Kick-off: gait trainer for children

A rental firm lends therapy equipment to clinics and homes. It wants a paediatric gait trainer: a wheeled frame that lifts a child, holds the trunk and walks the legs with a powered exoskeleton, in the air or on the floor. A therapist pushes from behind. Units change hands every few weeks, get knocked in vans and are wiped down between users. We plan 120 a year.

**The child**
- About 1.0 to 1.4 m tall, 40 kg at most.
- Hip to knee 250 to 340 mm, knee to ankle 230 to 330 mm, hip width 260 to 350 mm, feet up to 210 mm.
- Leg lengths and hip width must be set without tools.

**Movement**
- Driven hips: 15° back to 95° forward. Driven knees: straight to 85°. Joint speeds up to 120°/s.
- Pick up a child from a therapy bench, entering from the front, with the hip joints 480 mm above the floor. Lift until the soles hang 50 mm clear. Full travel within 45 s.
- Two hours on a charge at an average of 120 W.

**Size**
- Passes a 900 mm door with the wheels in any position. No longer than 900 mm with the legs hanging.
- Frame and lift no higher than 1.2 m, so that the therapist sees and reaches the child.
- 85 kg at most, for two people and a van ramp.

**Safety**
- Doesn't tip on a 10° slope with a child aboard and the legs hanging.
- If power fails, the child stays up and can be lowered by hand.
- Lowering stops before the lift presses on anything with more than 150 N.
- The therapist can stop all motion from behind.
- Children reach into everything: moving gaps mustn't trap a finger.
- Everything that touches the child wipes clean or comes off for washing.
- IEC 60601-1 applies.

The designer's answer:

**What the child asks of the machine**

The child weighs 400 N. The worst cases are all of that on the saddle, all of it pushed onto one lifted foot, and a leg held out level. A leg is about 16% of body weight: 6.4 kg × 9.81 × 0.34 m = 21 N·m at the hip, before the machine's own leg is added.

**A low frame, open at the front**

An overhead hoist must hang above the head of a 1.4 m child whose feet are off the floor, so it breaks the 1.2 m limit. I carry the child from below on a saddle and steady the trunk with a harness. The frame then ends in a beam at 1,050 mm.

Two side frames stand 720 mm apart. At the widest hip setting each drive ends 320 mm from the middle, and the handrails' inner faces are at 344 mm. Only the rear is tied across, and the frame has nothing crossing lower than 760 mm, so feet swing free.

The front castors stand 245 mm ahead of the hips. Turned backward, they touch the floor 220 mm ahead. With the centre of gravity no further forward than the hips and no higher than 900 mm, the tipping angle is atan(220/900) = 13.7°.

**Two columns lift the child**

A single rear column with one screw and one guide shaft is simpler. But its two bushings would take all the forward tilt worked out below, 2 × 2,340 = 4,680 N each against 3,900 N rated, and a round shaft alone can't keep the carriage from turning about it. So each column gets a screw and a 25 mm shaft. A child leaning 150 mm sideways makes 60 N·m, which is only 95 N on supports 630 mm apart.

The hips are 340 mm ahead of those supports: 400 N × 340 mm = 136 N·m, or 68 N·m a shaft. Two ball bushings with centres 58 mm apart share that as 1,170 N each. Doubled for legs and pelvis it is 2,340 N, against 3,900 N rated.

One gear motor turns two Tr20x4 screws through toothed belts, so the sides can't drift apart. Child and whole machine together weigh about 1,100 N, and I rate the lift at 1,500 N. At about 36% screw efficiency that takes 1,500 × 0.004 / (2π × 0.36) = 2.7 N·m, and the motor gives 3.5. At 180 rpm the lift moves 12 mm/s, so the 419 mm stroke takes 35 s. The thread's lead angle is 4° and its friction angle about 7°, so it holds without power. A crank fits the top of either screw.

The carriage only rests on the yoke that joins the nuts, through two load cells. Descent ends when their sum falls by 100 N. A safety edge under the yoke covers what the cells can't feel. The same limit ends a descent once the feet take 100 N. How to put more weight on them in gait is still to be worked out and tested.

**One drive for hips and knees**

A linear actuator on a 50 mm crank loses its lever over the hip's 129° of travel. At the ends 21.5 mm is left, and 70 N·m would need about 3,300 N. A motor and strain wave gear on the joint's axis give the same torque everywhere.

The motor gives 0.45 N·m at 3,000 rpm. Through 120:1 at 67% that is 36 N·m at 150°/s; I allow 70 N·m at peak. Gait should need about 21 N·m. The longest leg held out level needs an estimated 38 to 47 N·m, so it can be moved there but not held for long.

A 400 N push on a lifted foot acts 75 mm from the output bearing's centre and tilts it with 30 N·m. That calls for a crossed roller bearing. At peak torque the six M5 screws of the flexspline carry 70 / (6 × 0.012) = 970 N each by friction, so they are tightened to a set torque.

A rod through the hollow rotor shows the true joint angle to an absolute encoder. Hardened pins stop each joint, and a printed guard encloses them.

**Legs that change length between close joints**

A telescoping thigh with 140 mm of travel and 40 mm of overlap needs a 180 mm sleeve. At the shortest setting the joints are 220 mm apart, and link and bracket take 89 mm of that. So the rod is fixed to the hip link and passes in front of the knee, which clamps anywhere along it. The shin arm runs behind the link and slants inward, leaving 25 mm round the rod when the knee is straight.

The rod is a 20 × 12 mm tube of 42CrMo4. At its flat the section modulus is about 580 mm³, so 70 N·m gives 120 MPa. Levers clamp both leg lengths and the hip width. Their grip under a 400 N push on the foot is to be tested.

A powered ankle would hang at least 0.9 kg of motor, gear and bearing 0.67 m from the hip: 6 N·m more. Two springs do the work instead. Each is preloaded to 130 N at 18 mm, which holds the foot level up to 2.3 N·m.

**Saddle and harness**

With 400 N under the hip axis, 100 mm ahead of its upright, the 70 × 8 mm seat arm sees 40,000 / 747 = 54 MPa. The slotted tongue that it hangs on sees about 78 MPa. Both are 5052-H32 sheet, which yields near 190 MPa. It breaks at 228 MPa, 2.9 times the tongue's stress; IEC 60601-1 asks 2.5 with loads known exactly, otherwise 4, which takes thicker sheet.

The saddle covers 126 cm², so a child lifted clear presses on it with 32 kPa. With the feet taking 100 N it is 24 kPa. Skin can lose its blood flow above about 4 kPa, so time on the saddle needs a limit before release. Belts and straps only steady the child. They are screwed on and come off for washing; cushions have coated covers.

**Making 120 sets a year**

- The frame is sawn S235 tube, MIG-welded and powder-coated. Bearing seats are finished after welding.
- Links and brackets are milled from 6061 plate, and drive housings are turned, because their seats must run true.
- Covers and trays are laser-cut and folded 5052, with bends that need only straight tools.
- Toe caps, beam end caps, guards and shoes are sintered PA12.
- The drive cover is needed 480 times a year and is moulded in ABS, with 0.6° draft and a slide for its vents.

**Power and cables**

A 25.2 V, 10 Ah pack holds 252 Wh. Motors, gears, bearings, lead screws, castors and battery are bought. Each drive has its own board under its cap, so one cable carries supply and CAN. Cables hang in loops and pass split glands with their plugs on. The stop button on the rear of the beam opens two relays in series.

**Assembly and service**

The frame is welded, coated and put on castors. The carriage goes between the columns and the shafts drop through it; yoke, screws, tray, motor and belts follow. Complete legs slide into the pelvis beam, then come seat and harness. The battery slides out behind the rear panel.

**Check against the brief**

The brakes that the hips and knees need before release aren't in the model yet.

- Hip to knee: met, 220 to 360 mm. Hip width: met, 234 to 394 mm between pads. Feet: met, to 232 mm, though this takes a key.
- Knee to ankle: met, 230 to 330 mm. The shank's sleeve ends 212 mm below the knee; one 20 mm longer would stop the short end at 250 mm. At 330 mm the rod still sits 42 mm deep in it. The thigh rod ends 370 mm from the hip: with 20 mm more it would reach the shank's clamp at the shortest thigh and narrow the finger gap there.
- Tool-free leg lengths and hip width: met. Pelvis and seat height need a key.
- Joint ranges: met, hip 21° back to 108° forward, knee 0 to 95°. The controller keeps knee minus hip under 90°, so not every combination is allowed. Speed: met, 150°/s, but peak torque only up to 70°/s.
- Bench pick-up: height met, hips down to 429 mm with the pelvis raised, 369 mm with it low; getting the saddle under a seated child is to be tested. Soles: met, 848 − 729 = 119 mm clear with the pelvis raised; at the very longest leg setting 99 mm remain. Time: met, 35 s.
- Run time: met by a new pack, 252 / 120 = 2.1 h, but missed once it has lost 5%. A pack a quarter larger would last to 80%, if room is found.
- Door: met, about 855 mm with castors swung out. Length: met, about 800 mm. Frame height: met, 1,078 mm over the hand control. The harness's back stands higher, at 1,216 mm, or 1,276 mm with the pelvis raised, and hides part of the child from behind. The buyer must say whether the limit covers it; if so, the back plate has to lose 76 mm.
- Mass: estimated at 70 kg, to be weighed.
- Trunk: girths of 500 to 750 mm. For a 1.0 m child the shoulder straps start too high, 426 mm above the hips, because they pass over the back plate's top edge; they need slots lower in the plate.
- Pushing: by the beam, 970 to 1,050 mm up; its grip is to be tried.
- Van knocks: not shown; a transport lock for legs and carriage isn't in the model yet.
- Slope: met by calculation, tilt test to follow.
- Power failure: met for the lift. The legs have no brakes and sag when stopped, while the saddle holds the child.
- Stop from behind: met for all driven motion, **missed** for the legs' own weight; the legs then sag until they hang. Before release, each hip and knee needs a brake that holds without power and can be released by hand; room for it and its draw on the battery have to be worked out.
- 150 N limit, finger gaps and IEC 60601-1: to be tested. While the lift brakes, the stiff load cells can shed more than 150 N; its stopping distance, and springs under them, have to be worked out.
- Cleaning: met. Plain cloth bonded on at thighs, joints and feet could be neither wiped nor washed, so liners and pads there are wrapped in the cushions' coated cloth. The thigh straps hold to their shells by hook and loop and pull off. The shin straps come off with their pads, by a knob, and the foot straps with the shoe, by four screws.

design.py (build123d, millimetres) builds the pieces and their assembly, and ends with product, the parts list, where each made piece names the folder of its shop programs. Its other words: bodies: what moves as one, the first standing still; joins: how the copies of a body hold; joints: a tree, each at 0 in the pose drawn; stops: copies that meet at the end of a range; couples: gears, screws, belts and cables; followers: pushed along until they touch; rolls: how it runs on the floor; springs: their two ends; cables: drawn only; order: each copy with the way it comes from, and how far; show: about six seconds of the product at work; along: threaded on before the wire is fixed; carries: the load of its use; yearly: how many are made in a year; spec: the ratings, loads, sizes and flows of such a product; drives: what moves each axis; tools: tool points with their payload. Part 1 of 5:

FILE: design.py
"""Paediatric gait trainer: a wheeled frame with a screw lift that carries a trunk harness and two powered legs."""
import math
from collections import defaultdict
from functools import cache

from build123d import *


SIDES = {1: "left", -1: "right"}
HIP_POSE, KNEE_POSE = {1: 24, -1: 6}, {1: 42, -1: 10}
HIP_RANGE, KNEE_RANGE, ANKLE_RANGE = (-21, 108), (0, 95), (-15, 25)  # the knee lets the child sit, and stops before the heel meets the carriage
THIGH, THIGH_RANGE = 275, (220, 360)
SHANK, SHANK_RANGE = 320, (230, 330)  # the length of the sleeve sets the shortest shank
LEG_X, LEG_X_RANGE = 150, (120, 200)
HIP_Y, HIP_Z = -10, 788

# ---------------------------------------------------------------- screws: ISO 261 pitches, ISO 273 clearance holes, ISO 10642 countersinks
PITCH = {3: 0.5, 4: 0.7, 5: 0.8, 6: 1, 8: 1.25, 10: 1.5, 12: 1.75}
CLEAR = {3: 3.4, 4: 4.5, 5: 5.5, 6: 6.6, 8: 9}
SINK = {3: 6.72, 4: 8.96, 5: 11.2}
CLINCH = {4: (5.4, 7.9), 5: (6.4, 8.7)}  # self-clinching nuts: hole and body
LEAD_IN = 0.5
PIN_GRIP, OVERSIZE = 0.02, 0.09  # dowel holes are reamed under size; plugs, bushes and seals come over size
DRAFT = 0.6  # degrees, on moulded pieces

# ---------------------------------------------------------------- frame
FRAME_X = 360
POST, TUBE_WALL, TUBE_R = 40, 2, 4
FRONT_Y, REAR_Y = 250, 410
COLUMN_Y, COLUMN_GAP, COLUMN_DEPTH = (FRONT_Y + REAR_Y) / 2, REAR_Y - FRONT_Y - POST, REAR_Y - FRONT_Y + POST
RAIL_Z, RAIL_H, RAIL_FRONT = 92, 30, -280
RAIL_TOP, RAIL_L = RAIL_Z + RAIL_H, REAR_Y + POST / 2 - RAIL_FRONT
HEAD_Z, HEAD_T, HEAD_X = 958, 12, 284
POST_L, BEAM_Z = HEAD_Z - RAIL_TOP, HEAD_Z + HEAD_T
CROSS_Z, CROSS_L, CROSS_W = 780, 2 * FRAME_X - POST, 20
CROSS_Y = REAR_Y + (POST - CROSS_W) / 2  # leaves a finger gap of 30 to the passing carriage
HANDRAIL_D, HANDRAIL_Z, HANDRAIL_BEND, GRIP_Y, GRIP_Z = 32, 720, 48, -215, 590
STRUT_D, STRUT_ANGLE, STRUT_Y = 30, 60, -195
STRUT_L = (HANDRAIL_Z - RAIL_TOP) / math.sin(math.radians(STRUT_ANGLE))
VENT_HOLE = 5  # lets the air out of welded tubes
WEB_X, WEB_T, PANEL_T, PANEL_Z = 374, 2, 1.5, (130, 785)
BOLT_SLEEVE_D, BOLT_THREAD = 12, 16  # welded through the post and tapped for the shaft foot
POST_SCREW_Z, OIL_PORT, PLUG_HOLE = 812, (360, 830), 14  # a screw closes the front post's vent; the lead screw is oiled through a plugged hole
STEADY_Z, STEADY_T, STEADY_W, STEADY_HOLE = 295, 8, 32, 16
CASTOR_Y, WHEEL_D, TRAIL, TWIN_GAP = (-255, REAR_Y), 75, 25, 31
BOSS_D, BOSS_THREAD, BOSS_RELIEF, BOSS_FLANGE, BOSS_T = 22, 15, 13, 30, 3  # welded into both walls of the rail
PEDAL_AT, PEDAL_L, PEDAL_W, PEDAL_SLOPE, PEDAL_THROW = (-8, 42), 26, 14, 15, 20  # locks wheel and swivel together
TOE_W, TOE_H, TOE_L, TOE_END = 48, 42, 64, 6
GRIP_CAP_D, GRIP_CAP_H, GRIP_PLUG = 46, 12, 18

# ---------------------------------------------------------------- top beam and lift
BEAM_H, LID_T, LID_HALF, LID_LIP = 80, 1.5, 333, 24
TRAY_T, TRAY_HALF, TRAY_W, TRAY_H = 3, 376, 197, 75
END_CAP_L, END_CAP_R, END_CAP_WALL, END_CAP_SCREW_X = 48, 18, 2, 354
TRAY_BOLTS = [(300, -35), (300, 75), (360, -80), (360, 80)]
GUIDE_X, GUIDE_Y, GUIDE_D = 308, 255, 25
FOOT_Z, FOOT_H, FOOT_T, FOOT_BOLTS, FOOT_HOLE = 312, 55, 12, (18, 30), 8  # the wide holes let the foot be set to its shaft
GUIDE_SPIGOT, GUIDE_CHAMFER, LANDING = 20, 1, (40, 30)  # the carriage lands on a rubber ring that leaves a finger gap over each shaft foot
SCREW_X, SCREW_D, SCREW_LEAD = 354, 20, 4  # Tr20x4
JOURNAL_D, THRUST_D, THRUST_W, THRUST_CLEAR = 15, 32, 9, 27  # bearing 6002
PULLEY_Z, PULLEY_TEETH, PULLEY_D, PULLEY_W, PULLEY_BORE, PULLEY_FLAT = BEAM_Z + 8, 24, 37, 14, 12, 5  # HTD 5M; a belt of 3.8 passes the 5 under the pulleys
RIM_D, RIM_T = 42, 1.5  # the flanges of the screw pulleys are loose discs, so the belts slide on from above
BRACKET_T, BRACKET_H, BRACKET_SPAN, BRACKET_L, BRACKET_FOOT, GEARBOX_SCREWS = 3, 38, 80, 80, 24, (56, 56)
BELT_T, IDLER_D, IDLER_HUB, IDLER_AT, IDLER_TRAVEL = 1.8, 30, 16, (SCREW_X / 2, -16.3), 18  # the idler takes up 0.6 to 4.4 mm of belt
LIFT_BOARD, SPACER_D = (190, 389), 19.5
STOP_BUTTON, STOP_HOLE = (-200, 1000), 22.5  # IEC 60947-5 panel hole
HANDSET, HOLDER_AT, HOLDER_H, HOLDER_WALL, HOLDER_PLAY, HOLDER_SCREWS = (60, 24, 135), (110, 940), 70, 3, 1, (45, 60)  # on the rear of the beam
CRANK_AT, CRANK_KEY, CRANK_SHANK, CRANK_ARM = (21, 37), 5, 65, 60  # lowers the lift without power, in the top of either lead screw
TRAIL_X, TRAIL_Y, GLAND_HOLE = (-145, -112), 403, 20.5  # the trailing cables are laid into clips on the cross tube and split glands in the beam
LID_SCREWS, LID_SCREW_Z = (-280, 0, 280), 1035

# ---------------------------------------------------------------- carriage
FLOOR_Z, FLOOR_T, BOX_HALF, BOX_FRONT, BOX_REAR = 816, 10, 334, 218, 378
BOX_Z, BOX_H = FLOOR_Z + FLOOR_T, 120
LIFT_STROKE = FLOOR_Z - FOOT_Z - FOOT_H - LANDING[1]  # brings the hips down to a seated child
PLATE_Y, PLATE_T = 285, 12
BLOCK_W, BLOCK_FRONT, BLOCK_SCREWS = 52, 25, (38, 90)
BUSHING_D, BUSHING_L, GUIDE_CLEAR = 40, 58, 29  # ISO 10285 ball bushing 25 x 40 x 58
FLOOR_SCREWS, HOOD_SCREWS, SKIRT_SCREWS, DOOR_SCREWS, PILLAR = (-225, -160, -60, 60, 160, 225), (-200, 200), (-120, 120), (-272, 272), (272, 108)
YOKE_HALF, YOKE_T, YOKE_W, YOKE_END, YOKE_NECK = 366, 20, 30, 58, (295, 320)
# The carriage stands on the yoke on two load cells. The way down ends when their sum falls by 100 N, so the carriage lays no more than that on what it meets; they also show the weight that the feet bear
CELL_X, CELL_D, CELL_L, CELL_COLLAR, CELL_BUTTON = 315, 16, 20, (19, 2), (8, 1)
YOKE_TOP = FLOOR_Z - CELL_COLLAR[1] - CELL_BUTTON[1]
YOKE_EDGE, YOKE_LEAD_X = (670, 25, 20), 280  # safety edge under the yoke, which leads the way down
LIFT_OFF, LIFT_OFF_X, LIFT_OFF_GAP, MAGNET_SEAT = 25, -290, 1, (10.1, 3.2)  # should the carriage part from the yoke, a reed switch stops the lift as well
NUT_D, NUT_SCREWS, NUT_FLANGE = 28, 44, 8
HOOD_T, HOOD_GAP, WINDOW, OVAL, OVAL_X, OVAL_Z = 1.5, 2, (390, 104), (50, 94), 284, 887
EDGE_W, EDGE_H, EDGE_LEAD, EDGE_LEAD_D, EDGE_HOLE = 12, 6, (240, 372), 6, 10  # safety edge round the top of the hood; the holes pass the plugs of both edges
AIR_D, AIR_HOLES = 10, [(s * x, z) for s in SIDES for x in (215, 233) for z in (33, 51, 69, 87)]
GLAND_Y, GLAND_X, TRAIL_GLANDS, GLAND_D = 362, {"hip": 134, "knee": 166}, (-215, -248), 20  # split glands take cables with their plugs on
BATTERY, BATTERY_Y, STRAP_Y, STRAP_W, STRAP_SCREW = (190, 66, 72), 341, 354, 32, 108  # the strap's screws lie behind the yoke; pack and strap slide out to the rear
MAIN_BOARD, MAIN_X, BOARD_T, STANDOFF, MAIN_FUSE = (160, 100), 184, 1.6, 5, (70, -15.6)
MAIN_SCREWS = [(x, y) for x in (-75, 75) for y in (-45, 45)] + [(-15, 28), (38, 28), (-15, -36), (-60, -5)]
FAN_X, FAN, FAN_SCREWS, SWITCH_AT = -170, 60, 50, (232, 28)
JACK_X, CONTROL_X = 232, 195  # both sockets look down, so the plugs of charger and hand control pass the cross tube
HOME_AT, HOME_L, HOME_GAP = (205, 358), 32, 5  # reed switch for the top of the stroke
MAIN_SOCKETS = {"right hip": (62, 39), "right knee": (45, 39), "lift": (28, 39), "left hip": (11, 39), "left knee": (-6, 39), "stop button": (-23, 39), "fan": (-38, 39),
                "switch": (-56, 39), "safety edge": (-72, 33), "home": (-72, 24), "lift-off": (-72, 15), "charge": (-70, -14), "hand control": (-69, -30), "battery": (66, -34),
                "yoke edge": (-72, 6), "left cell": (-55, -37), "right cell": (-43, -37)}
MOUNT, MOUNT_WALL, MOUNT_Z, MOUNT_VENT, FLANGE, FLANGE_T, MOUNT_SCREWS = (40, 60), 3, BOX_Z + BOX_H / 2, 24, 100, 10, (76, 80)
PELVIS_RISE, PELVIS_SCREWS, PELVIS_FLANGE = 60, (66, 80), (88, 106)  # set from behind; fully raised, the longest legs clear the floor by 99

# ---------------------------------------------------------------- pelvis
PELVIS_Y, PELVIS_Z, PELVIS_HALF, PELVIS_H, PELVIS_T = 100, 890, 150, 100, 26
BAR_L, BAR_H, BAR_T, BAR_PLAY, BAR_SCREWS, WIDTH_LEVER = 150, 60, 16, 0.2, (-20, 0, 20), 85
BACK_W, BACK_Z, BACK_T, BACK_SCREWS = 200, (825, 1200), 6, [(x, z) for x in (-138, -60, 60, 138) for z in (-40, 40)]
CLIP_AT, CLIP_REACH, CLIP_R = (-10, 114), 10, 4.7  # holds the knee cable on the hip bracket
MOUNT_L = PLATE_Y - PELVIS_Y - PELVIS_T - 2 * FLANGE_T

# ---------------------------------------------------------------- joint drive: Z runs outward from the link's inner face
RATIO = 120
LINK_R, LINK_T, LINK_PILOT, LINK_BOLTS, LINK_SEAT = 40, 12, 10, 32, 5.5
RING_D, RING_BORE, RING_TOP = 44, 14, 29  # crossed roller bearing, size 20
GEAR_D, OUTER_Z, GEAR_BOLTS, SPIGOT_D, CUP_ROOM = 70, (13, 28), 62, 57, 53  # strain wave set, size 20
CUP_D, CUP_BOLTS, CUP_BOSS, SPLINE_Z = 51, 24, 32, (46, 54)
SEAT_Z, FLANGE_D, FLANGE_BOLTS = (32, 42), 89, 81
CENTRING_Z, CENTRING_BORE, CENTRING_COLLAR = (22, 32), 8, (33, 1)  # sleeve that centres the flexspline on the output bearing; its collar lies under the screws
MOTOR_Z, MOTOR_SPIGOT, MOTOR_FLANGE, MOTOR_D, MOTOR_END, MOTOR_BOLTS = 62, 4, 5, 73, 93, 66.5
STATOR_D, STATOR_Z, WINDING, ROTOR_D, ROTOR_BORE = 60, (73, 87), 3, 34, 22
SHAFT_D, SHAFT_BORE, SHAFT_NOSE, SHAFT_START, SET_SCREW_Z = 15, 7, 12, 39, 42.5
RING_GRIP, ROD_SEAL = 0.005, (10, 2)  # k5 bearing seats; sealing ring 6 x 10 x 2, which closes the hollow shaft
BALL_D, BALL_W, BALL_Z, BALL_LIP, PRELOAD = 24, 5, (63, 91), 21, 0.6  # bearing 6802, of clearance C3 because both rings of the front one are pressed
O_RING_Z, O_RING_GROOVE = 60, (2, 1.15)  # O-ring 67 x 1.5
SHIELD_TOP, LEAD_HOLE = 100, (0, -19, 10)
BOARD_D, BOARD_HOLES, BOARD_Z, DRIVER_SOCKET, PHASE_HOLES = 70, 55, SHIELD_TOP + STANDOFF, 33, (-4.8, 0, 4.8)
ROD_SENSOR_D, ROD_SENSOR_PIN, MAGNET_Z, MAGNET = 6, 5, 102.5, (4, 3)  # the magnet is magnetised across its diameter
COVER, COVER_R, COVER_WALL, COVER_END, COVER_SCREW_Z = 93.6, 20, 2, 90, 52
COVER_THREAD, COVER_DRILLED = 6.5, 7.7  # the cover's screw holes stop short of the circular spline's seat
VENT_D, VENT_PITCH, VENT_GRID = 6.5, 13.5, (4, 3)
CAP_D, CAP_TOP, CAP_ROOF, CAP_PLAY, CAP_SCREW_Z, CAP_SCREW_ANGLES, CABLE_Z, CABLE_D = 84, 118, 2, 0.15, 96.5, (90, 210, 330), 110.5, 6
CAP_SEAM, PLUG_NOTCH = (112, 1, 0.5), (16, 23)  # with the plug's lid off, the notch leaves the latch open to a finger
# A cradle and a lid shut the plug in and squeeze a rubber bush on its cable; both are bedded on the cap in silicone
CRADLE_W, CRADLE_Y, CRADLE_Z, CRADLE_WALL, CRADLE_PLAY, CRADLE_EAR, CRADLE_SCREW_ANGLES, CRADLE_SCREW_Z = 36, 66, 101, 2, 0.2, (3, 40), (58, 122), 106
GRIP_D, GRIP_L, GRIP_SQUEEZE, GRIP_FLANGE, GRIP_SCREWS, GRIP_SEAT, INSERT = 10, 10, 0.4, (13, 1.5), [(-13, 59), (13, 59)], 6, (4, 6)
STOP_R, PIN_R, STOP_PIN, STOP_DOWEL, BUFFER_D, BUFFER_H = FLANGE_BOLTS / 2, 39.5, 8, 6, 10, 14
GUARD_R, GUARD_BORE, GUARD_CHAMBER, GUARD_LIP, GUARD_FLAT, GUARD_Z = 49, 35.5, 46, (43.8, 2), 40.8, LINK_T + 0.5  # shuts the stops in; no gap round it is over 4
GUARD_OPEN, GUARD_SCREW_R, GUARD_SCREW_ANGLES, GUARD_SEAT, HIP_GUARD_TURN = (-22, 202), 41.5, (210, 330), 18.5, -135
STOP_LEAD = math.degrees(math.acos((STOP_R ** 2 + PIN_R ** 2 - ((STOP_PIN + BUFFER_D) / 2) ** 2) / (2 * STOP_R * PIN_R)))
HIP_STOPS = (-HIP_RANGE[0] + STOP_LEAD, -HIP_RANGE[1] - STOP_LEAD)
KNEE_STOPS = (KNEE_RANGE[0] - STOP_LEAD, KNEE_RANGE[1] + STOP_LEAD)

# ---------------------------------------------------------------- links: X runs down the left limb, Y to the rear, Z outward
ROD_D, ROD_PLAY, ROD_OFFSET, SLEEVE, NOSE_D = 20, 0.05, 56, 30, 28
ROD_Z = SLEEVE / 2
INNER_EDGE, SOCKET_EDGE, SLEEVE_EDGE, RUN_OUT = 4, 12, 8, 30
SOCKET, SOCKET_NOSE, WEB_END, ROD_TOP, ROD_END, ROD_BORE, ROD_PINS = (18, 120), 106, 100, 48, 370, 12, (62, 88)
CLAMP, CLAMP_NOSE, CLAMP_SCREW, CLAMP_KEY, EAR, EAR_SCREW = (-38, 58), 41, -26, -25, 31, 17.5
SLEEVE_SPAN, SLEEVE_SCREW, SLEEVE_KEY, SHANK_ROD_L = (50, 212), 186, 185, 160
KEY_D, KEY_OFFSET = 5, 10.5  # cross pin that rides on the rod's flat
SLIT, SLIT_SAW, SLIT_L = 2, 80, 38
TICK_PITCH, TICK_W, TICK_DEPTH = 10, 1, 0.5
TANG_T, TANG_TOP, TAIL_T, TAIL_W, TAIL_STEP = 12, 24, 6, 8, 10.5
PIVOT_D, PIVOT_L, PIVOT_BUSH, BUSH_L, BUSH_FLANGE = 10, 24, 12, 6, (18, 1)  # a flanged bush on either side of the tang
ANKLE_W, ANKLE_TOP, ANKLE_BOTTOM, ANKLE_T, ANKLE_PLAY, ANKLE_SCREWS = 90, 16, 36, 20, 0.1, [(x, y) for x in (5, 30.5) for y in (-27, 27)]
ANKLE_ROOM = TANG_T + 2 * (BUSH_FLANGE[1] + ANKLE_PLAY)
ANKLE_Z = ROD_Z - ANKLE_ROOM / 2
# Double-action ankle: each spring holds its plunger on a ledge with 130 N, so the foot stays at neutral up to 2.3 N m
SPRING_X, SPRING_D, SPRING_WIRE, SPRING_L, SPRING_FREE, SPRING_COILS = 18, 13, 2, 35, 44.5, 9
PLUNGER_D, PLUNGER_T, PLUNGER_SPIGOT, LEDGE_X = 13.6, 2, (8.2, 8), 12
SPRING_ROOM, SPRING_RELIEF, TAIL_L, SPRING_END = PLUNGER_D + 0.2, 4.6, SPRING_X + TAIL_W / 2, TAIL_W / 2 + PLUNGER_T + SPRING_L

# ---------------------------------------------------------------- cuffs, shoes and harness
WEBBING = 2
CUFF_R, CUFF_T, CUFF_S, CUFF_H, CUFF_WRAP, CUFF_TAB, LINER_T = 65, 6, 85, 90, 72, (42, 55), 6  # the shell is open, so it passes the saddle and the strap closes on thighs of 105 to 150
CUFF_SCREWS, STRAP_GAP, CLOSURE_SPAN, PATCH_SPAN = [(s, -y) for s in (55, 86) for y in (12, 32)], 200, (180, 340), (235, 255)
THIGH_PAD, THIGH_PAD_S, THIGH_PAD_T, THIGH_STRAP_S, THIGH_STRAP_W = (102, 132), 88, 6, 126, 48
SHIN_S, SHIN_X, SHIN_X_RANGE, SHIN_Y, SHIN_PAD, SHIN_PAD_T, SHIN_STRAP_W = 105, 76, (72, 92), 53, (100, 120), 10, 50
SHIN_ARM_W, SHIN_T, SHIN_BEND, SHIN_GROOVE, SHIN_PLATE, SHIN_PLATE_OFFSET = 46, 8, 14, 2, (54, 48), 8
# The thigh rod reaches past the knee. The shin arm is clamped behind the link and slants inward through a notch in the pad, so the straightened knee leaves a finger gap of 25 round the rod
SHIN_LUG, SHIN_KNOB, SHIN_STEP, SHIN_KINK, SHIN_SLANT, SHIN_NOTCH = 54, 32, 10, -7, 30, 18
SHIN_FRONT = SHIN_Y + WEBBING / 2 + SHIN_PAD_T
SHOE_X, SHOE_DROP, SHOE_W, SHOE_Y, HEEL_R, TOE_R = 54, 50, 96, (-130, 63), 42, 22
SHOE_FLOOR, SHOE_WALL, SHOE_RIM, HEEL_H, SHOE_SCREWS, TREAD_T, TREAD_BEND, SOLE_T = 5, 3, 14, 78, (-28, 20), 5, 7, 4
TOE_PLATE_Y, TOE_PLATE_T, TOE_SCREWS, TOE_SLIDE = -40, 2, [(-28, -118), (28, -118)], 42  # draws out for feet up to 232 long
TOE_STRAP, INSTEP_STRAP, JOINT_PAD_T = (-95, 25, 47, 28), (-63, 38, 59, 44), 3  # place, width, height and radius of the arch
BINDING, BINDING_T, CUSHION_T, CUSHION_EDGE, CLOTH = 4, 3, 18, 10, 1  # thigh liners and pads, joint pads and insoles are wrapped in the covers' coated cloth too, within their drawn thickness; the thigh pads' bindings, which lie against the child, are faced with it
BACKING_BOTTOM, UPPER_CUSHION, LOWER_CUSHION = 812, (196, 1044, 1199), (120, 852, 1042)
BAND_T, CHEST_Z, CHEST_H, BELT_Z, BELT_H, CHEST_PAD = 4, 937, 68, 867, 60, (176, 74)
BAND_Y = PELVIS_Y - BACK_T - BINDING_T - BAND_T / 2
ANCHOR_X, ANCHOR_RISE, ANCHOR_D, ANCHOR_FLANGE = 80, 16, 8, (18, 1.5)  # bushes that screw the belts to the back plate
ANCHORS = [(s * ANCHOR_X, z + k * ANCHOR_RISE) for s in SIDES for z in (BELT_Z, CHEST_Z) for k in SIDES]
CHEST_SIDE = [(62, BAND_Y), (104, BAND_Y, 14), (180, -35, 40), (120, -80, 80)]
BELT_SIDE = [(62, BAND_Y), (104, BAND_Y, 14), (206, -57, 20), (150, -80, 80)]
# Nothing is sewn to the fronts of the belts. They are faced with hook and loop, hold to the waist panel and the chest pad, and lap each other on girths of 750 down to 500; panel and pad stay in the middle with their straps
BELT_END, CHEST_END, WAIST_PANEL = 94, 60, 260
SHOULDER_X, SHOULDER_W, SHOULDER_Y, BUCKLE_Z, BACK_FLAP = 60, 40, 62, 1110, 55
SHOULDER_ANCHORS = [(s * SHOULDER_X, z) for s in SIDES for z in (1160, 1182)]
SHOULDER_BARS, SEAT_BARS, BUCKLE_T, BUCKLE_BITE = 50, 30, 13, 0.3  # a strap is sewn round one bar of each buckle; a second is drawn tight round the other, and locks under a lip
# The saddle stands on a rigid arm and bears on the seat bones; only its nose is soft. Its height and the lift set how much of the weight is left on the feet
SEAT_T, SEAT_BEND, SEAT_NECK, SEAT_HEAD, SADDLE_Z, SEAT_WING, SEAT_NOSE = 8, 14, 70, (110, 756, 808), 718, (48, 26, 64), (14, -32)
SEAT_SCREWS, SEAT_DROP, SEAT_WASHER, TONGUE = [(s * 18, 794) for s in SIDES], 20, (24, 2), (110, 740)
SEAT_PAD, SEAT_PAD_T, SEAT_PAD_EDGE, HIP_PAD_W, HIP_PAD_T = [(0, -40, 25), (86, -34, -54), (40, 42, 30), (-40, 42, 30), (-86, -34, -54)], 21, 10, 140, 11
SEAT_X, SEAT_W, SEAT_BUCKLE_Z, SEAT_ANCHOR_Y, STRAP_WASHER = 15, 25, 812, 28, (15, 1.2)  # the crotch straps only keep the child on the saddle


# ================================================================ sketch and feature helpers
def polar(d, count, start=0):
    """Points on a bolt circle."""
    return [on_circle(d / 2, start + 360 * k / count) for k in range(count)]


def on_circle(r, angle):
    return r * math.cos(math.radians(angle)), r * math.sin(math.radians(angle))


def grid(size, x=0, y=0):
    """The four corners of a rectangular hole pattern."""
    return [(x + i * size[0] / 2, y + j * size[1] / 2) for i in (-1, 1) for j in (-1, 1)]


def face_of(turns):
    """A face from corners given as (entry, middle or None, exit), joined by straight lines."""
    edges = []
    for (a, m, b), following in zip(turns, turns[1:] + turns[:1]):
        if m is not None:
            edges.append(Edge.make_three_point_arc(a, m, b))
        if (following[0] - b).length > 1e-6:
            edges.append(Edge.make_line(b, following[0]))
    face = Face(Wire(edges))
    return face if face.normal_at().Z > 0 else -face


def rounded(corners):
    """A polygon with corners (x, y) or (x, y, radius)."""
    turns, points = [], [Vector(*c[:2]) for c in corners]
    for k, (corner, p) in enumerate(zip(corners, points)):
        r = corner[2] if len(corner) > 2 else 0
        u, v = (points[k - 1] - p).normalized(), (points[(k + 1) % len(points)] - p).normalized()
        half = math.radians(u.get_angle(v)) / 2
        turns.append((p + u * (r / math.tan(half)), p + (u + v).normalized() * (r / math.sin(half) - r), p + v * (r / math.tan(half))) if r else (p, None, p))
    return face_of(turns)


def wrapped(circles):
    """The outline that a belt takes anticlockwise round circles (x, y, radius); a negative radius is a hollow."""
    normals = []
    for (x0, y0, r0), (x1, y1, r1) in zip(circles, circles[1:] + circles[:1]):
        normals.append(math.atan2(y1 - y0, x1 - x0) - math.acos((r0 - r1) / math.hypot(x1 - x0, y1 - y0)))
    turns = []
    for k, (x, y, r) in enumerate(circles):
        a, b = normals[k - 1], normals[k]
        middle = a + (b - a) % math.tau / 2 if r > 0 else a - (a - b) % math.tau / 2
        entry, top, leave = (Vector(x + r * math.cos(t), y + r * math.sin(t)) for t in (a, middle, b))
        turns.append((entry, top if r else None, leave))
    return face_of(turns)


def beside(path, gap):
    """A path of corners (x, y, radius), moved to its left by gap."""
    points, out = [Vector(*c[:2]) for c in path], []
    ways = [(b - a).normalized() for a, b in zip(points, points[1:])]
    for k, (corner, p) in enumerate(zip(path, points)):
        u, v = ways[max(k - 1, 0)], ways[min(k, len(ways) - 1)]
        q = p + Vector(-u.Y - v.Y, u.X + v.X) * (gap / (1 + u.dot(v)))
        out.append((q.X, q.Y, corner[2] - math.copysign(1, u.cross(v).Z) * gap) if len(corner) > 2 else (q.X, q.Y))
    return out


def strip(path, thickness):
    """The section of a bent strip about its centre line."""
    return rounded(beside(path, thickness / 2) + beside(path, -thickness / 2)[::-1])


def both_sides(half):
    return half + [(-c[0], *c[1:]) for c in half[::-1]]


def ring_sector(inner, outer, start, end):
    at = lambda r, a: Vector(*on_circle(r, a))
    middle = (start + end) / 2
    return face_of([(at(outer, start), at(outer, middle), at(outer, end)), (at(inner, end), at(inner, middle), at(inner, start))])


def turned(profile):
    """Revolves a half section of (radius, z) about Z."""
    revolve(Plane.XZ * rounded(profile), Axis.Z)


def disc(d, z0, z1, bore=0, at=(0, 0)):
    """Adds a disc or ring along Z."""
    ring = Face(Wire.make_circle(d / 2), [Wire.make_circle(bore / 2)] if bore else [])
    extrude(Pos(*at, z0) * ring, z1 - z0, dir=(0, 0, 1))


def block(x, y, z, mode=Mode.ADD):
    """Adds or cuts a box given by its three spans."""
    with Locations((sum(x) / 2, sum(y) / 2, sum(z) / 2)):
        Box(abs(x[1] - x[0]), abs(y[1] - y[0]), abs(z[1] - z[0]), mode=mode)


def holes(spots, into, d, depth):
    """Drills from points on a face in the direction 'into'."""
    add([Solid.make_cylinder(d / 2, depth, Plane(p, z_dir=into)) for p in spots], mode=Mode.SUBTRACT)


def tapped(spots, into, size, depth, drilled=None):
    """Blind threads, with the core hole running on beyond them."""
    holes(spots, into, size, depth)
    holes(spots, into, size - PITCH[size], drilled or depth + math.ceil(2.5 * PITCH[size]))


def countersunk(spots, into, size, depth):
    holes(spots, into, CLEAR[size], depth)
    add([Solid.make_cone(SINK[size] / 2, 0, SINK[size] / 2, Plane(p, z_dir=into)) for p in spots], mode=Mode.SUBTRACT)


def lead_in(spots, into, d):
    add([Solid.make_cone(d / 2 + LEAD_IN, d / 2 - LEAD_IN, 2 * LEAD_IN, Plane(p, z_dir=into)) for p in spots], mode=Mode.SUBTRACT)


def at_z(points, z):
    return [(x, y, z) for x, y in points]


def top_edges(builder):
    return builder.faces().sort_by(Axis.Z)[-1].outer_wire().edges()


def bottom_edges(builder):
    return builder.faces().sort_by(Axis.Z)[0].outer_wire().edges()


def box_tube(w, h, wall, r):
    with BuildSketch() as section:
        RectangleRounded(w, h, r)
        RectangleRounded(w - 2 * wall, h - 2 * wall, r - wall, mode=Mode.SUBTRACT)
    return section.face()


def panel(w, h, r):
    return rounded([(-w / 2, -h / 2, r), (w / 2, -h / 2, r), (w / 2, h / 2, r), (-w / 2, h / 2, r)])


def mirrored(left, about=Plane.YZ):
    with BuildPart() as right:
        add(left.mirror(about))
    return right.part


UP, DOWN, AHEAD, BEHIND, PLUS_X, MINUS_X = (0, 0, 1), (0, 0, -1), (0, -1, 0), (0, 1, 0), (1, 0, 0), (-1, 0, 0)


# ================================================================ frame
@cache
def make_base_rail():
    with BuildPart() as rail:
        extrude(Plane.XZ * box_tube(POST, RAIL_H, TUBE_WALL, TUBE_R), RAIL_L, dir=BEHIND)
        holes([(0, y - RAIL_FRONT, -RAIL_H / 2) for y in CASTOR_Y], UP, BOSS_D, RAIL_H)
    return rail.part


FOOT_SPOTS = grid(FOOT_BOLTS, 0, FOOT_Z + FOOT_H / 2)


@cache
def make_front_post():
    with BuildPart() as post:
        extrude(box_tube(POST, POST, TUBE_WALL, TUBE_R), POST_L)
        holes([(x, -POST / 2, z - RAIL_TOP) for x, z in FOOT_SPOTS], BEHIND, BOLT_SLEEVE_D, POST)
        holes([(0, -POST / 2, POST_SCREW_Z - RAIL_TOP)], BEHIND, 5, TUBE_WALL)
    return post.part


@cache
def make_bolt_sleeve():
    with BuildPart() as sleeve:
        disc(BOLT_SLEEVE_D, 0, POST)
        tapped([(0, 0, 0)], UP, 6, BOLT_THREAD)
    return sleeve.part


@cache
def make_rear_post():
    with BuildPart() as post:
        extrude(box_tube(POST, POST, TUBE_WALL, TUBE_R), POST_L)
        holes([(0, -POST / 2, POST)], BEHIND, VENT_HOLE, TUBE_WALL)
    return post.part


@cache
def make_cross_tube():
    with BuildPart() as tube:
        extrude(Plane.YZ * box_tube(CROSS_W, POST, TUBE_WALL, TUBE_R), CROSS_L / 2, both=True)
        holes([(x + CLIP_REACH, CROSS_W / 2, 0) for x in TRAIL_X], AHEAD, 4, TUBE_WALL)
    return tube.part


HANDRAIL_REACH, HANDRAIL_DROP = FRONT_Y - POST / 2 - GRIP_Y, HANDRAIL_Z - GRIP_Z


@cache
def make_handrail():
    with BuildPart() as rail:
        with BuildLine(Plane.YZ) as path:
            FilletPolyline((0, 0), (-HANDRAIL_REACH, 0), (-HANDRAIL_REACH, -HANDRAIL_DROP), radius=HANDRAIL_BEND)
        with BuildSketch(Plane.XZ):
            Circle(HANDRAIL_D / 2)
            Circle(HANDRAIL_D / 2 - TUBE_WALL, mode=Mode.SUBTRACT)
        sweep(path=path.line)
    return rail.part


STRUT_LEVEL = (0, math.sin(math.radians(STRUT_ANGLE)), math.cos(math.radians(STRUT_ANGLE)))  # the handrail's direction, seen from the strut
STRUT_VENT = 60


@cache
def make_strut():
    with BuildPart() as strut:
        disc(STRUT_D, -STRUT_D, STRUT_L, STRUT_D - 2 * TUBE_WALL)
        split(bisect_by=Plane((0, 0, 0), z_dir=(0, -STRUT_LEVEL[2], STRUT_LEVEL[1])))
        holes([Vector(0, 0, STRUT_L) + Vector(STRUT_LEVEL) * 50], -Vector(STRUT_LEVEL), HANDRAIL_D, 100)
        holes([(0, STRUT_D / 2, STRUT_VENT)], AHEAD, VENT_HOLE, 2 * TUBE_WALL)
    return strut.part


@cache
def make_column_web():
    with BuildPart() as web:
        with BuildSketch():
            Rectangle(POST_L, COLUMN_GAP)
            with Locations(((RAIL_TOP + HEAD_Z) / 2 - OIL_PORT[1], OIL_PORT[0] - COLUMN_Y)):
                Circle(PLUG_HOLE / 2, mode=Mode.SUBTRACT)
        extrude(amount=WEB_T)
    return web.part


@cache
def make_column_panel():
    with BuildPart() as sheet:
        extrude(panel(PANEL_Z[1] - PANEL_Z[0], COLUMN_GAP - 6, 4), PANEL_T)
    return sheet.part


@cache
def make_screw_steady():
    with BuildPart() as steady:
        block((WEB_X - SCREW_X - STEADY_W, WEB_X - SCREW_X), (-COLUMN_GAP / 2, COLUMN_GAP / 2), (0, STEADY_T))
        holes([(0, 0, 0)], UP, STEADY_HOLE, STEADY_T)
    return steady.part


HEAD_SPAN = (HEAD_X - SCREW_X, FRAME_X + POST / 2 - SCREW_X)
GUIDE_AT = (GUIDE_X - SCREW_X, GUIDE_Y - COLUMN_Y)


@cache
def make_left_column_head():
    """Ties the posts together, and carries the guide shaft and the lead screw's bearing."""
    with BuildPart() as head:
        extrude(Pos(sum(HEAD_SPAN) / 2, 0) * panel(HEAD_SPAN[1] - HEAD_SPAN[0], COLUMN_DEPTH, TUBE_R), HEAD_T)
        holes([(0, 0, HEAD_T)], DOWN, THRUST_CLEAR, HEAD_T)
        holes([(0, 0, HEAD_T)], DOWN, THRUST_D, THRUST_W)
        holes([(*GUIDE_AT, HEAD_T)], DOWN, GUIDE_D, HEAD_T)
        lead_in([(0, 0, HEAD_T)], DOWN, THRUST_D)
        lead_in([(*GUIDE_AT, HEAD_T)], DOWN, GUIDE_D)
        holes([(x - SCREW_X, y, HEAD_T) for x, y in TRAY_BOLTS], DOWN, 6, HEAD_T)
    return head.part


@cache
def make_right_column_head():
    return mirrored(make_left_column_head())


def castor_boss_profile():
    r = BOSS_D / 2 - 0.15
    return [(6, -BOSS_T), (BOSS_FLANGE / 2, -BOSS_T), (BOSS_FLANGE / 2, 0), (r, 0), (r, RAIL_H - 1), (r - 1, RAIL_H), (BOSS_RELIEF / 2, RAIL_H), (BOSS_RELIEF / 2, BOSS_THREAD), (6, BOSS_THREAD)]


@cache
def make_castor_boss():
    with BuildPart() as boss:
        turned(castor_boss_profile())
    return boss.part


@cache
def make_toe_cap():
    with BuildPart() as cap:
        extrude(Plane.XZ.offset(TOE_END) * panel(TOE_W, TOE_H, 9), TOE_L, dir=BEHIND)
        chamfer(cap.faces().sort_by(Axis.Y)[0].edges(), 4)
        extrude(Plane.XZ * panel(POST + 0.4, RAIL_H + 0.4, TUBE_R), TOE_L, dir=BEHIND, mode=Mode.SUBTRACT)
        with BuildSketch(Plane.XY.offset(-TOE_H / 2)):
            with Locations((0, CASTOR_Y[0] - RAIL_FRONT + TOE_L / 2)):
                SlotCenterToCenter(TOE_L, BOSS_FLANGE + 7, rotation=90)
        extrude(amount=TOE_H / 2 - 10, mode=Mode.SUBTRACT)
    return cap.part


@cache
def make_grip_cap():
    plug = HANDRAIL_D / 2 - TUBE_WALL - 0.1
    with BuildPart() as cap:
        turned([(0, -GRIP_CAP_H), (GRIP_CAP_D / 2 - 3, -GRIP_CAP_H, 6), (GRIP_CAP_D / 2, 0, 2), (plug, 0), (plug, GRIP_PLUG - 1), (plug - 1, GRIP_PLUG), (plug - 3, GRIP_PLUG), (plug - 3, -6), (0, -6)])
    return cap.part


# ================================================================ lift
GUIDE_L = BEAM_Z - FOOT_Z
FOOT_FACE, FOOT_BOLT_X, FOOT_R = FRONT_Y - POST / 2 - GUIDE_Y, FRAME_X - GUIDE_X, 21


def guide_shaft_profile():
    """The shoulder stands on the foot; the spigot and the chamfers lead the shaft through the ball bushings."""
    r, spigot, c = (GUIDE_D - 0.02) / 2, (GUIDE_SPIGOT - 0.02) / 2, GUIDE_CHAMFER
    return [(0, 0), (spigot - c, 0), (spigot, c), (spigot, FOOT_H), (r - c, FOOT_H), (r, FOOT_H + 2 * c), (r, GUIDE_L - c), (r - c, GUIDE_L), (0, GUIDE_L)]


@cache
def make_guide_shaft():
    with BuildPart() as shaft:
        turned(guide_shaft_profile())
        tapped([(0, 0, GUIDE_L)], DOWN, 8, 20)
    return shaft.part


def shaft_foot_outline():
    end, side = FOOT_BOLT_X + POST / 2, FOOT_BOLT_X - POST / 2 - 7
    return rounded([(-FOOT_R, FOOT_FACE - FOOT_T, 10), (end, FOOT_FACE - FOOT_T, 3), (end, FOOT_FACE), (side, FOOT_FACE, 6.5), (side, FOOT_R, 20), (-FOOT_R, FOOT_R, 20)])


@cache
def make_shaft_foot():
    with BuildPart() as foot:
        extrude(shaft_foot_outline(), FOOT_H / 2, both=True)
        holes([(0, 0, FOOT_H / 2)], DOWN, GUIDE_SPIGOT, FOOT_H)
        for s in SIDES:
            lead_in([(0, 0, s * FOOT_H / 2)], (0, 0, -s), GUIDE_SPIGOT)
        holes([(x, FOOT_FACE - FOOT_T, z) for x, z in grid(FOOT_BOLTS, FOOT_BOLT_X)], BEHIND, FOOT_HOLE, FOOT_T)
        holes([(-FOOT_R, 0, 0)], PLUS_X, 6, FOOT_R)
    return foot.part


TRAY_PATH = [(-TRAY_W / 2 + TRAY_T / 2, TRAY_H), (-TRAY_W / 2 + TRAY_T / 2, TRAY_T / 2, 2 * TRAY_T), (TRAY_W / 2 - TRAY_T / 2, TRAY_T / 2, 2 * TRAY_T), (TRAY_W / 2 - TRAY_T / 2, TRAY_H)]
BRACKET_SCREWS = (BRACKET_L - 24, BRACKET_SPAN + BRACKET_FOOT + 6)
END_CAP_SCREW_Z = (30, 58)
TRAY_SCREWS = [(x, TRAY_W / 2, LID_SCREW_Z - BEAM_Z) for x in LID_SCREWS] + [(s * END_CAP_SCREW_X, TRAY_W / 2, z) for s in SIDES for z in END_CAP_SCREW_Z]
TRAY_SCREWS += [(HOLDER_AT[0] + s * HOLDER_SCREWS[0], TRAY_W / 2, HOLDER_AT[1] + HOLDER_SCREWS[1] - BEAM_Z) for s in SIDES]
LIFT_BOARD_HOLES = [(LIFT_BOARD[0] + x, LIFT_BOARD[1] - COLUMN_Y + y) for x, y in polar(BOARD_HOLES, 3, 120)]


@cache
def make_beam_tray():
    with BuildPart() as tray:
        extrude(Plane.YZ * strip(TRAY_PATH, TRAY_T), TRAY_HALF, both=True)
        chamfer([e for e in tray.edges().filter_by(Axis.Y).group_by(Axis.Z)[-1]], 14)
        for s in SIDES:
            holes([(s * x, y, 0) for x, y in TRAY_BOLTS], UP, CLEAR[6], TRAY_T)
            holes([(s * GUIDE_X, GUIDE_Y - COLUMN_Y, 0)], UP, CLEAR[8], TRAY_T)
            holes([(s * SCREW_X, 0, 0)], UP, THRUST_CLEAR, TRAY_T)
        holes(at_z(grid(BRACKET_SCREWS), 0), UP, CLINCH[5][0], TRAY_T)
        with BuildSketch():
            with Locations(*[(s * IDLER_AT[0], s * IDLER_AT[1]) for s in SIDES]):
                SlotCenterToCenter(IDLER_TRAVEL, CLEAR[6], rotation=90)
        extrude(amount=TRAY_T, mode=Mode.SUBTRACT)
        holes(at_z(LIFT_BOARD_HOLES, 0), UP, 3, TRAY_T)
        holes([(x, TRAIL_Y - COLUMN_Y, 0) for x in TRAIL_X], UP, GLAND_HOLE, TRAY_T)
        holes([(STOP_BUTTON[0], TRAY_W / 2, STOP_BUTTON[1] - BEAM_Z)], AHEAD, STOP_HOLE, TRAY_T)
        holes(TRAY_SCREWS, AHEAD, CLINCH[4][0], TRAY_T)
    return tray.part


@cache
def make_beam_lid():
    y, z = (TRAY_W + LID_T) / 2, BEAM_H - LID_T / 2
    with BuildPart() as lid:
        extrude(Plane.YZ * strip([(-y, 0), (-y, z, 2 + LID_T / 2), (y, z, 2 + LID_T / 2), (y, BEAM_H - LID_LIP)], LID_T), LID_HALF, both=True)
        holes([(x, TRAY_W / 2, LID_SCREW_Z - BEAM_Z) for x in LID_SCREWS], BEHIND, CLEAR[4], LID_T)
    return lid.part


END_CAP_SEAM, END_CAP_SIDE = 0.3, TRAY_W / 2 + 0.15 + END_CAP_WALL


def end_cap_body(inset=0):
    x, z = END_CAP_L - inset, BEAM_H - inset
    with BuildPart() as body:
        extrude(Plane.XZ * rounded([(END_CAP_SEAM, 0), (x, 0), (x, z, END_CAP_R - inset), (END_CAP_SEAM, z)]), END_CAP_SIDE - inset, both=True)
        fillet([e for e in body.edges().filter_by(Plane.XZ) if e.center().X > 1 and e.center().Z > 1], 3 - inset)
    return body.part


@cache
def make_left_end_cap():
    with BuildPart() as cap:
        add(end_cap_body())
        add(end_cap_body(END_CAP_WALL), mode=Mode.SUBTRACT)
        holes([(END_CAP_SCREW_X - LID_HALF, TRAY_W, z) for z in END_CAP_SCREW_Z], AHEAD, CLEAR[4], TRAY_W)
        holes([(SCREW_X - LID_HALF, 0, BEAM_H)], DOWN, PLUG_HOLE, END_CAP_WALL)  # for the crank
    return cap.part


@cache
def make_right_end_cap():
    return mirrored(make_left_end_cap())


@cache
def make_motor_bracket():
    y, t = BRACKET_SPAN / 2 + BRACKET_T / 2, BRACKET_T
    with BuildPart() as bracket:
        extrude(Plane.YZ * strip(both_sides([(y + BRACKET_FOOT, t / 2), (y, t / 2, 1.75 * t), (y, BRACKET_H - t / 2, 1.75 * t)]), t), BRACKET_L / 2, both=True)
        holes(at_z(grid(BRACKET_SCREWS), 0), UP, CLEAR[5], t)
        holes(at_z(grid(GEARBOX_SCREWS), BRACKET_H), DOWN, CLEAR[5], t)
        holes([(0, 0, BRACKET_H)], DOWN, 24, t)
    return bracket.part


@cache
def make_pulley_spacer():
    with BuildPart() as spacer:
        disc(SPACER_D, 0, PULLEY_Z - BEAM_Z, PULLEY_BORE + 0.2)
    return spacer.part


@cache
def make_pulley_collar():
    """Takes the place of the row of teeth that a screw doesn't use."""
    with BuildPart() as collar:
        disc(SPACER_D, 0, PULLEY_W, PULLEY_BORE + 0.2)
    return collar.part


@cache
def make_pulley_flange():
    with BuildPart() as flange:
        disc(RIM_D, 0, RIM_T, PULLEY_BORE + 0.2)
    return flange.part


HOLDER_Y = HOLDER_WALL + HOLDER_PLAY + HANDSET[1] / 2


@cache
def make_handset_holder():
    """A pocket for the hand control, slotted for its lead, and an eye for the crank; the origin is under its back."""
    w, t, (ear_x, ear_z) = HANDSET[0] + 2 * HOLDER_PLAY, HANDSET[1] + 2 * HOLDER_PLAY, HOLDER_SCREWS
    with BuildPart() as holder:
        extrude(Pos(0, HOLDER_Y) * panel(w + 2 * HOLDER_WALL, t + 2 * HOLDER_WALL, 8), HOLDER_H)
        extrude(Plane.XZ * Pos(0, ear_z) * panel(2 * ear_x + 20, 2 * (HOLDER_H - ear_z), 6), HOLDER_WALL, dir=BEHIND)
        extrude(wrapped([(CRANK_AT[0], HOLDER_Y, 7), (*CRANK_AT, 7)]), HOLDER_H)
        extrude(Pos(0, HOLDER_Y, HOLDER_WALL) * panel(w, t, 5), HOLDER_H, mode=Mode.SUBTRACT)
        extrude(Pos(0, 2 * HOLDER_Y) * panel(12, 2 * HOLDER_Y + 12, 5), HOLDER_H, mode=Mode.SUBTRACT)
        holes([(*CRANK_AT, 0)], UP, CRANK_KEY + 1.5, HOLDER_H)
        holes([(s * ear_x, 0, ear_z) for s in SIDES], BEHIND, CLEAR[4], HOLDER_WALL)
    return holder.part


# ================================================================ carriage
GLANDS = [s * x for x in GLAND_X.values() for s in SIDES] + list(TRAIL_GLANDS)
MAIN_SPOTS = [(MAIN_X - x, BOX_H / 2 + y) for x, y in MAIN_SCREWS]
PLATE_MIDDLE, PILLAR_L = PLATE_Y + PLATE_T / 2, BOX_REAR - PLATE_Y - PLATE_T


@cache
def make_floor_plate():
    with BuildPart() as floor:
        extrude(Pos(0, (BOX_FRONT + BOX_REAR) / 2 - PLATE_Y) * panel(2 * BOX_HALF, BOX_REAR - BOX_FRONT, 3), FLOOR_T)
        holes([(s * GUIDE_X, GUIDE_Y - PLATE_Y, 0) for s in SIDES], UP, GUIDE_CLEAR, FLOOR_T)
        holes([(x, PLATE_T / 2, 0) for x in FLOOR_SCREWS], UP, CLEAR[6], FLOOR_T)
        holes([(LIFT_OFF_X, COLUMN_Y - PLATE_Y, 0)], UP, 8, FLOOR_T)
        holes([(s * CELL_X, COLUMN_Y - PLATE_Y, 0) for s in SIDES], UP, CELL_D, FLOOR_T)
        holes([(YOKE_LEAD_X, COLUMN_Y - PLATE_Y, 0)], UP, EDGE_HOLE, FLOOR_T)
        holes([(x, GLAND_Y - PLATE_Y, 0) for x in GLANDS], UP, GLAND_D, FLOOR_T)
        holes([(CONTROL_X, GLAND_Y - PLATE_Y, 0)], UP, 12, FLOOR_T)
        holes([(JACK_X, GLAND_Y - PLATE_Y, 0)], UP, 8, FLOOR_T)
        countersunk([(s * STRAP_SCREW, STRAP_Y - PLATE_Y, 0) for s in SIDES], UP, 4, FLOOR_T)
        tapped([(x, BOX_FRONT - PLATE_Y, FLOOR_T / 2) for x in SKIRT_SCREWS], BEHIND, 4, 9)
        tapped([(x, BOX_REAR - PLATE_Y, FLOOR_T / 2) for x in DOOR_SCREWS], AHEAD, 4, 9)
    return floor.part


@cache
def make_cross_plate():
    face = lambda points: [(x, 0, z) for x, z in points]
    with BuildPart() as plate:
        block((-BOX_HALF, BOX_HALF), (0, PLATE_T), (0, BOX_H))
        holes(face([p for s in SIDES for p in grid(BLOCK_SCREWS, s * GUIDE_X, BOX_H / 2)]), BEHIND, CLEAR[6], PLATE_T)
        holes(face(grid(MOUNT_SCREWS, 0, MOUNT_Z - BOX_Z)), BEHIND, CLEAR[8], PLATE_T)
        holes(face(AIR_HOLES), BEHIND, AIR_D, PLATE_T)
        holes(face(MAIN_SPOTS), BEHIND, 3, PLATE_T)
        holes(face([(s * PILLAR[0], PILLAR[1]) for s in SIDES]), BEHIND, 4, PLATE_T)
        tapped([(x, PLATE_T / 2, 0) for x in FLOOR_SCREWS], UP, 6, 13)
        tapped([(x, PLATE_T / 2, BOX_H) for x in HOOD_SCREWS], DOWN, 4, 9)
    return plate.part


@cache
def make_bushing_block():
    back = PLATE_Y - GUIDE_Y
    with BuildPart() as housing:
        extrude(rounded([(-BLOCK_W / 2, -BLOCK_FRONT, 12), (BLOCK_W / 2, -BLOCK_FRONT, 12), (BLOCK_W / 2, back), (-BLOCK_W / 2, back)]), BOX_H)
        holes([(0, 0, 0)], UP, GUIDE_CLEAR, BOX_H)
        holes([(0, 0, 0)], UP, BUSHING_D, 2 * BUSHING_L + 0.5)
        lead_in([(0, 0, 0)], UP, BUSHING_D)
        tapped([(x, back, z) for x, z in grid(BLOCK_SCREWS, 0, BOX_H / 2)], AHEAD, 6, 11)
    return housing.part

@cache
def make_nut_arm():
    """One yoke for both lead nuts: each keeps the other from turning, so the carriage need only rest on it."""
    half = [(YOKE_NECK[0], YOKE_W / 2, 20), (YOKE_NECK[1], YOKE_END / 2, 20), (YOKE_HALF, YOKE_END / 2, 5)]
    with BuildPart() as yoke:
        extrude(rounded(both_sides(half + [(x, -y, r) for x, y, r in half[::-1]])), YOKE_T)
        for s in SIDES:
            extrude(wrapped([(s * SCREW_X, 0, NUT_D / 2 + 0.5), (s * (SCREW_X + NUT_D), 0, NUT_D / 2 + 0.5)]), YOKE_T, mode=Mode.SUBTRACT)
        tapped(at_z(grid((2 * SCREW_X, NUT_SCREWS)), 0), UP, 5, 11)
        holes([(YOKE_LEAD_X, 0, 0)], UP, EDGE_HOLE, YOKE_T)
        holes([(LIFT_OFF_X, 0, YOKE_T)], DOWN, *MAGNET_SEAT)
        add(Solid.make_cone(MAGNET_SEAT[0] / 2, 0, 0.3 * MAGNET_SEAT[0], Plane((LIFT_OFF_X, 0, YOKE_T - MAGNET_SEAT[1]), z_dir=DOWN)), mode=Mode.SUBTRACT)  # the drill's point
    return yoke.part


@cache
def make_hood():
    """Top, front and two ends folded from one blank; the origin is under the top, at the cross plate."""
    t, r, drop = HOOD_T, 2.25, -BOX_H - FLOOR_T
    x, front, rear = BOX_HALF + HOOD_GAP + t / 2, BOX_FRONT - PLATE_Y - t / 2, BOX_REAR - PLATE_Y + t
    flat_x, flat_y, relief = x - r, front + r, 1.5
    with BuildPart() as hood:
        block((-flat_x, flat_x), (flat_y, rear), (0, t))
        extrude(Plane.YZ * strip([(flat_y + 5, t / 2), (front, t / 2, r), (front, drop)], t), flat_x - relief, both=True)
        extrude(Plane.XZ.offset(-rear) * strip(both_sides([(x, drop), (x, t / 2, r)]), t), rear - flat_y - relief, dir=AHEAD)
        with BuildSketch(Plane.XZ.offset(t / 2 - front)):
            with Locations((0, MOUNT_Z - BOX_Z - BOX_H)):
                RectangleRounded(*WINDOW, 3)
            with Locations(*[(s * OVAL_X, OVAL_Z - BOX_Z - BOX_H) for s in SIDES]):
                SlotOverall(OVAL[1], OVAL[0], rotation=90)
            with Locations(*[(s, drop + FLOOR_T / 2) for s in SKIRT_SCREWS]):
                Circle(CLEAR[4] / 2)
        extrude(amount=-t, mode=Mode.SUBTRACT)
        holes([(s * GUIDE_X, GUIDE_Y - PLATE_Y, 0) for s in SIDES], UP, GUIDE_CLEAR, t)
        holes([(s, PLATE_T / 2, 0) for s in HOOD_SCREWS], UP, CLEAR[4], t)
        holes([(HOME_AT[0], HOME_AT[1] - PLATE_Y, 0)], UP, 8.4, t)
        holes([(EDGE_LEAD[0], EDGE_LEAD[1] - PLATE_Y, 0)], UP, EDGE_HOLE, t)
    return hood.part


@cache
def make_vent_grille():
    with BuildPart() as grille:
        with BuildSketch():
            SlotOverall(OVAL[1] + 5, OVAL[0] + 5, rotation=90)
        extrude(amount=1.5)
        with BuildSketch():
            SlotOverall(OVAL[1] - 0.5, OVAL[0] - 0.5, rotation=90)
        extrude(amount=-4)
        with BuildSketch():
            SlotOverall(OVAL[1] - 7, OVAL[0] - 7, rotation=90)
            with GridLocations(0, 9, 1, 9):
                Rectangle(OVAL[0], 5, mode=Mode.SUBTRACT)
            Rectangle(4, OVAL[1], mode=Mode.SUBTRACT)
        extrude(amount=5, both=True, mode=Mode.SUBTRACT)
    return grille.part


DOOR_HOLES = [(s * PILLAR[0], PILLAR[1] - BOX_H / 2) for s in SIDES] + [(x, -(BOX_H + FLOOR_T) / 2) for x in DOOR_SCREWS]


@cache
def make_rear_panel():
    """Drawn as seen from the front, about the middle of the box."""
    with BuildPart() as door:
        with BuildSketch():
            with Locations((0, -(FLOOR_T + 0.5) / 2)):
                RectangleRounded(2 * BOX_HALF, BOX_H + FLOOR_T - 0.5, 2)
            with Locations(*DOOR_HOLES, *grid((FAN_SCREWS, FAN_SCREWS), FAN_X)):
                Circle(CLEAR[4] / 2, mode=Mode.SUBTRACT)
            for k in range(-3, 4):
                with Locations((FAN_X, 7 * k)):
                    SlotOverall(2 * round(math.sqrt(27 ** 2 - (7 * k) ** 2)), 4, mode=Mode.SUBTRACT)
            with Locations(SWITCH_AT):
                Rectangle(19.2, 12.9, mode=Mode.SUBTRACT)
        extrude(amount=-HOOD_T)
    return door.part


@cache
def make_battery_strap():
    t = HOOD_T
    x = BATTERY[0] / 2 + 0.5 + t / 2
    with BuildPart() as strap:
        extrude(Plane.XZ * strip(both_sides([(STRAP_SCREW + 8, t / 2), (x, t / 2, 2.25), (x, BATTERY[2] + t / 2, 2.25)]), t), STRAP_W / 2, both=True)
        holes([(s * STRAP_SCREW, 0, 0) for s in SIDES], UP, CLINCH[4][0], t)
    return strap.part


@cache
def make_main_board():
    with BuildPart() as board:
        extrude(panel(*MAIN_BOARD, 3), BOARD_T)
        holes(at_z(MAIN_SCREWS, 0), UP, 3.2, BOARD_T)
        holes([(*MAIN_FUSE, 0)], UP, 2.4, BOARD_T)  # the fuse holder's peg
    return board.part


@cache
def make_mount_tube():
    with BuildPart() as tube:
        extrude(box_tube(*MOUNT, MOUNT_WALL, 6), MOUNT_L)
    return tube.part


@cache
def make_mount_flange():
    with BuildPart() as plate:
        extrude(panel(FLANGE, FLANGE, 8), FLANGE_T)
        holes([(0, 0, 0)], UP, MOUNT_VENT, FLANGE_T)
        holes(at_z(grid(MOUNT_SCREWS), 0), UP, 8, FLANGE_T)
    return plate.part


@cache
def make_pelvis_flange():
    """The screws of the pelvis beam run in the slots, whose ends stop them."""
    play = (CLEAR[8] - 8) / 2
    with BuildPart() as plate:
        extrude(Pos(0, PELVIS_RISE / 2) * panel(PELVIS_FLANGE[0], PELVIS_FLANGE[1] + PELVIS_RISE, 8), FLANGE_T)
        holes([(0, MOUNT_Z - PELVIS_Z, 0)], UP, MOUNT_VENT, FLANGE_T)
        for x, y in grid(PELVIS_SCREWS):
            extrude(wrapped([(x, y + play, CLEAR[8] / 2), (x, y + PELVIS_RISE - play, CLEAR[8] / 2)]), FLANGE_T, mode=Mode.SUBTRACT)
    return plate.part


# ================================================================ pelvis
def width_slots():
    """The clamp levers run in these; their ends stop the bars."""
    r, (near, far) = 4.2, (x + WIDTH_LEVER - LEG_X for x in LEG_X_RANGE)
    return [wrapped([(s * (near + 0.2), 0, r), (s * (far - 0.2), 0, r)]) for s in SIDES]


@cache
def make_pelvis_beam():
    """A channel for the two width bars; Z points forward from its back."""
    with BuildPart() as beam:
        extrude(panel(2 * PELVIS_HALF, PELVIS_H, 6), PELVIS_T)
        block((-PELVIS_HALF, PELVIS_HALF), (-(BAR_H + BAR_PLAY) / 2, (BAR_H + BAR_PLAY) / 2), (PELVIS_T - BAR_T - BAR_PLAY, PELVIS_T), Mode.SUBTRACT)
        for slot in width_slots():
            extrude(slot, PELVIS_T, mode=Mode.SUBTRACT)
        tapped(at_z(grid(PELVIS_SCREWS), 0), UP, 8, 16)
        tapped(at_z(BACK_SCREWS, PELVIS_T), DOWN, 5, 12)
    return beam.part


@cache
def make_width_bar():
    """The origin is the middle of its outer end."""
    with BuildPart() as bar:
        block((-BAR_L, 0), (-BAR_H / 2, BAR_H / 2), (-BAR_T / 2, BAR_T / 2))
        holes([(WIDTH_LEVER - LEG_X - SEAT_Z[0], 0, BAR_T / 2)], DOWN, 8, BAR_T)
        tapped([(0, y, 0) for y in BAR_SCREWS], MINUS_X, 8, 18)
    return bar.part


def guard_spots(turn=0):
    return [on_circle(GUARD_SCREW_R, a + turn) for a in GUARD_SCREW_ANGLES]


def drive_seat(stops, guard_turn=0):
    """The bore, motor screws, guard screws and stop dowels that every bracket has."""
    thick = SEAT_Z[1] - SEAT_Z[0]
    holes([(0, 0, SEAT_Z[1])], DOWN, GEAR_D, thick)
    lead_in([(0, 0, SEAT_Z[1])], DOWN, GEAR_D)
    lead_in([(0, 0, SEAT_Z[0])], UP, GEAR_D)
    holes(at_z(polar(FLANGE_BOLTS, 4, 45), SEAT_Z[1]), DOWN, 4, thick)
    holes(at_z(guard_spots(guard_turn), SEAT_Z[1]), DOWN, 3, thick)
    holes(stop_spots(stops), DOWN, STOP_DOWEL - PIN_GRIP, thick)
    lead_in(stop_spots(stops), DOWN, STOP_DOWEL - PIN_GRIP)


def stop_spots(stops):
    return at_z([on_circle(STOP_R, a) for a in stops], SEAT_Z[1])


BAR_AT = (HIP_Z - PELVIS_Z, PELVIS_Y + BAR_PLAY + BAR_T / 2 - HIP_Y)


def hip_bracket_outline():
    x, y = BAR_AT
    return wrapped([(0, 0, GUARD_R), (-12, y - 4, 28), (x - 20, y + 12, 12), (x - 20, y - 20, 12), (-54, y - 50, -16)])


@cache
def make_hip_bracket():
    x, y = BAR_AT
    with BuildPart() as bracket:
        extrude(Pos(0, 0, SEAT_Z[0]) * hip_bracket_outline(), SEAT_Z[1] - SEAT_Z[0])
        drive_seat(HIP_STOPS, HIP_GUARD_TURN)
        holes([(*CLIP_AT, SEAT_Z[1])], DOWN, 4, SEAT_Z[1] - SEAT_Z[0])
        holes([(x + s, y, SEAT_Z[1]) for s in BAR_SCREWS], DOWN, CLEAR[8], SEAT_Z[1] - SEAT_Z[0])
    return bracket.part
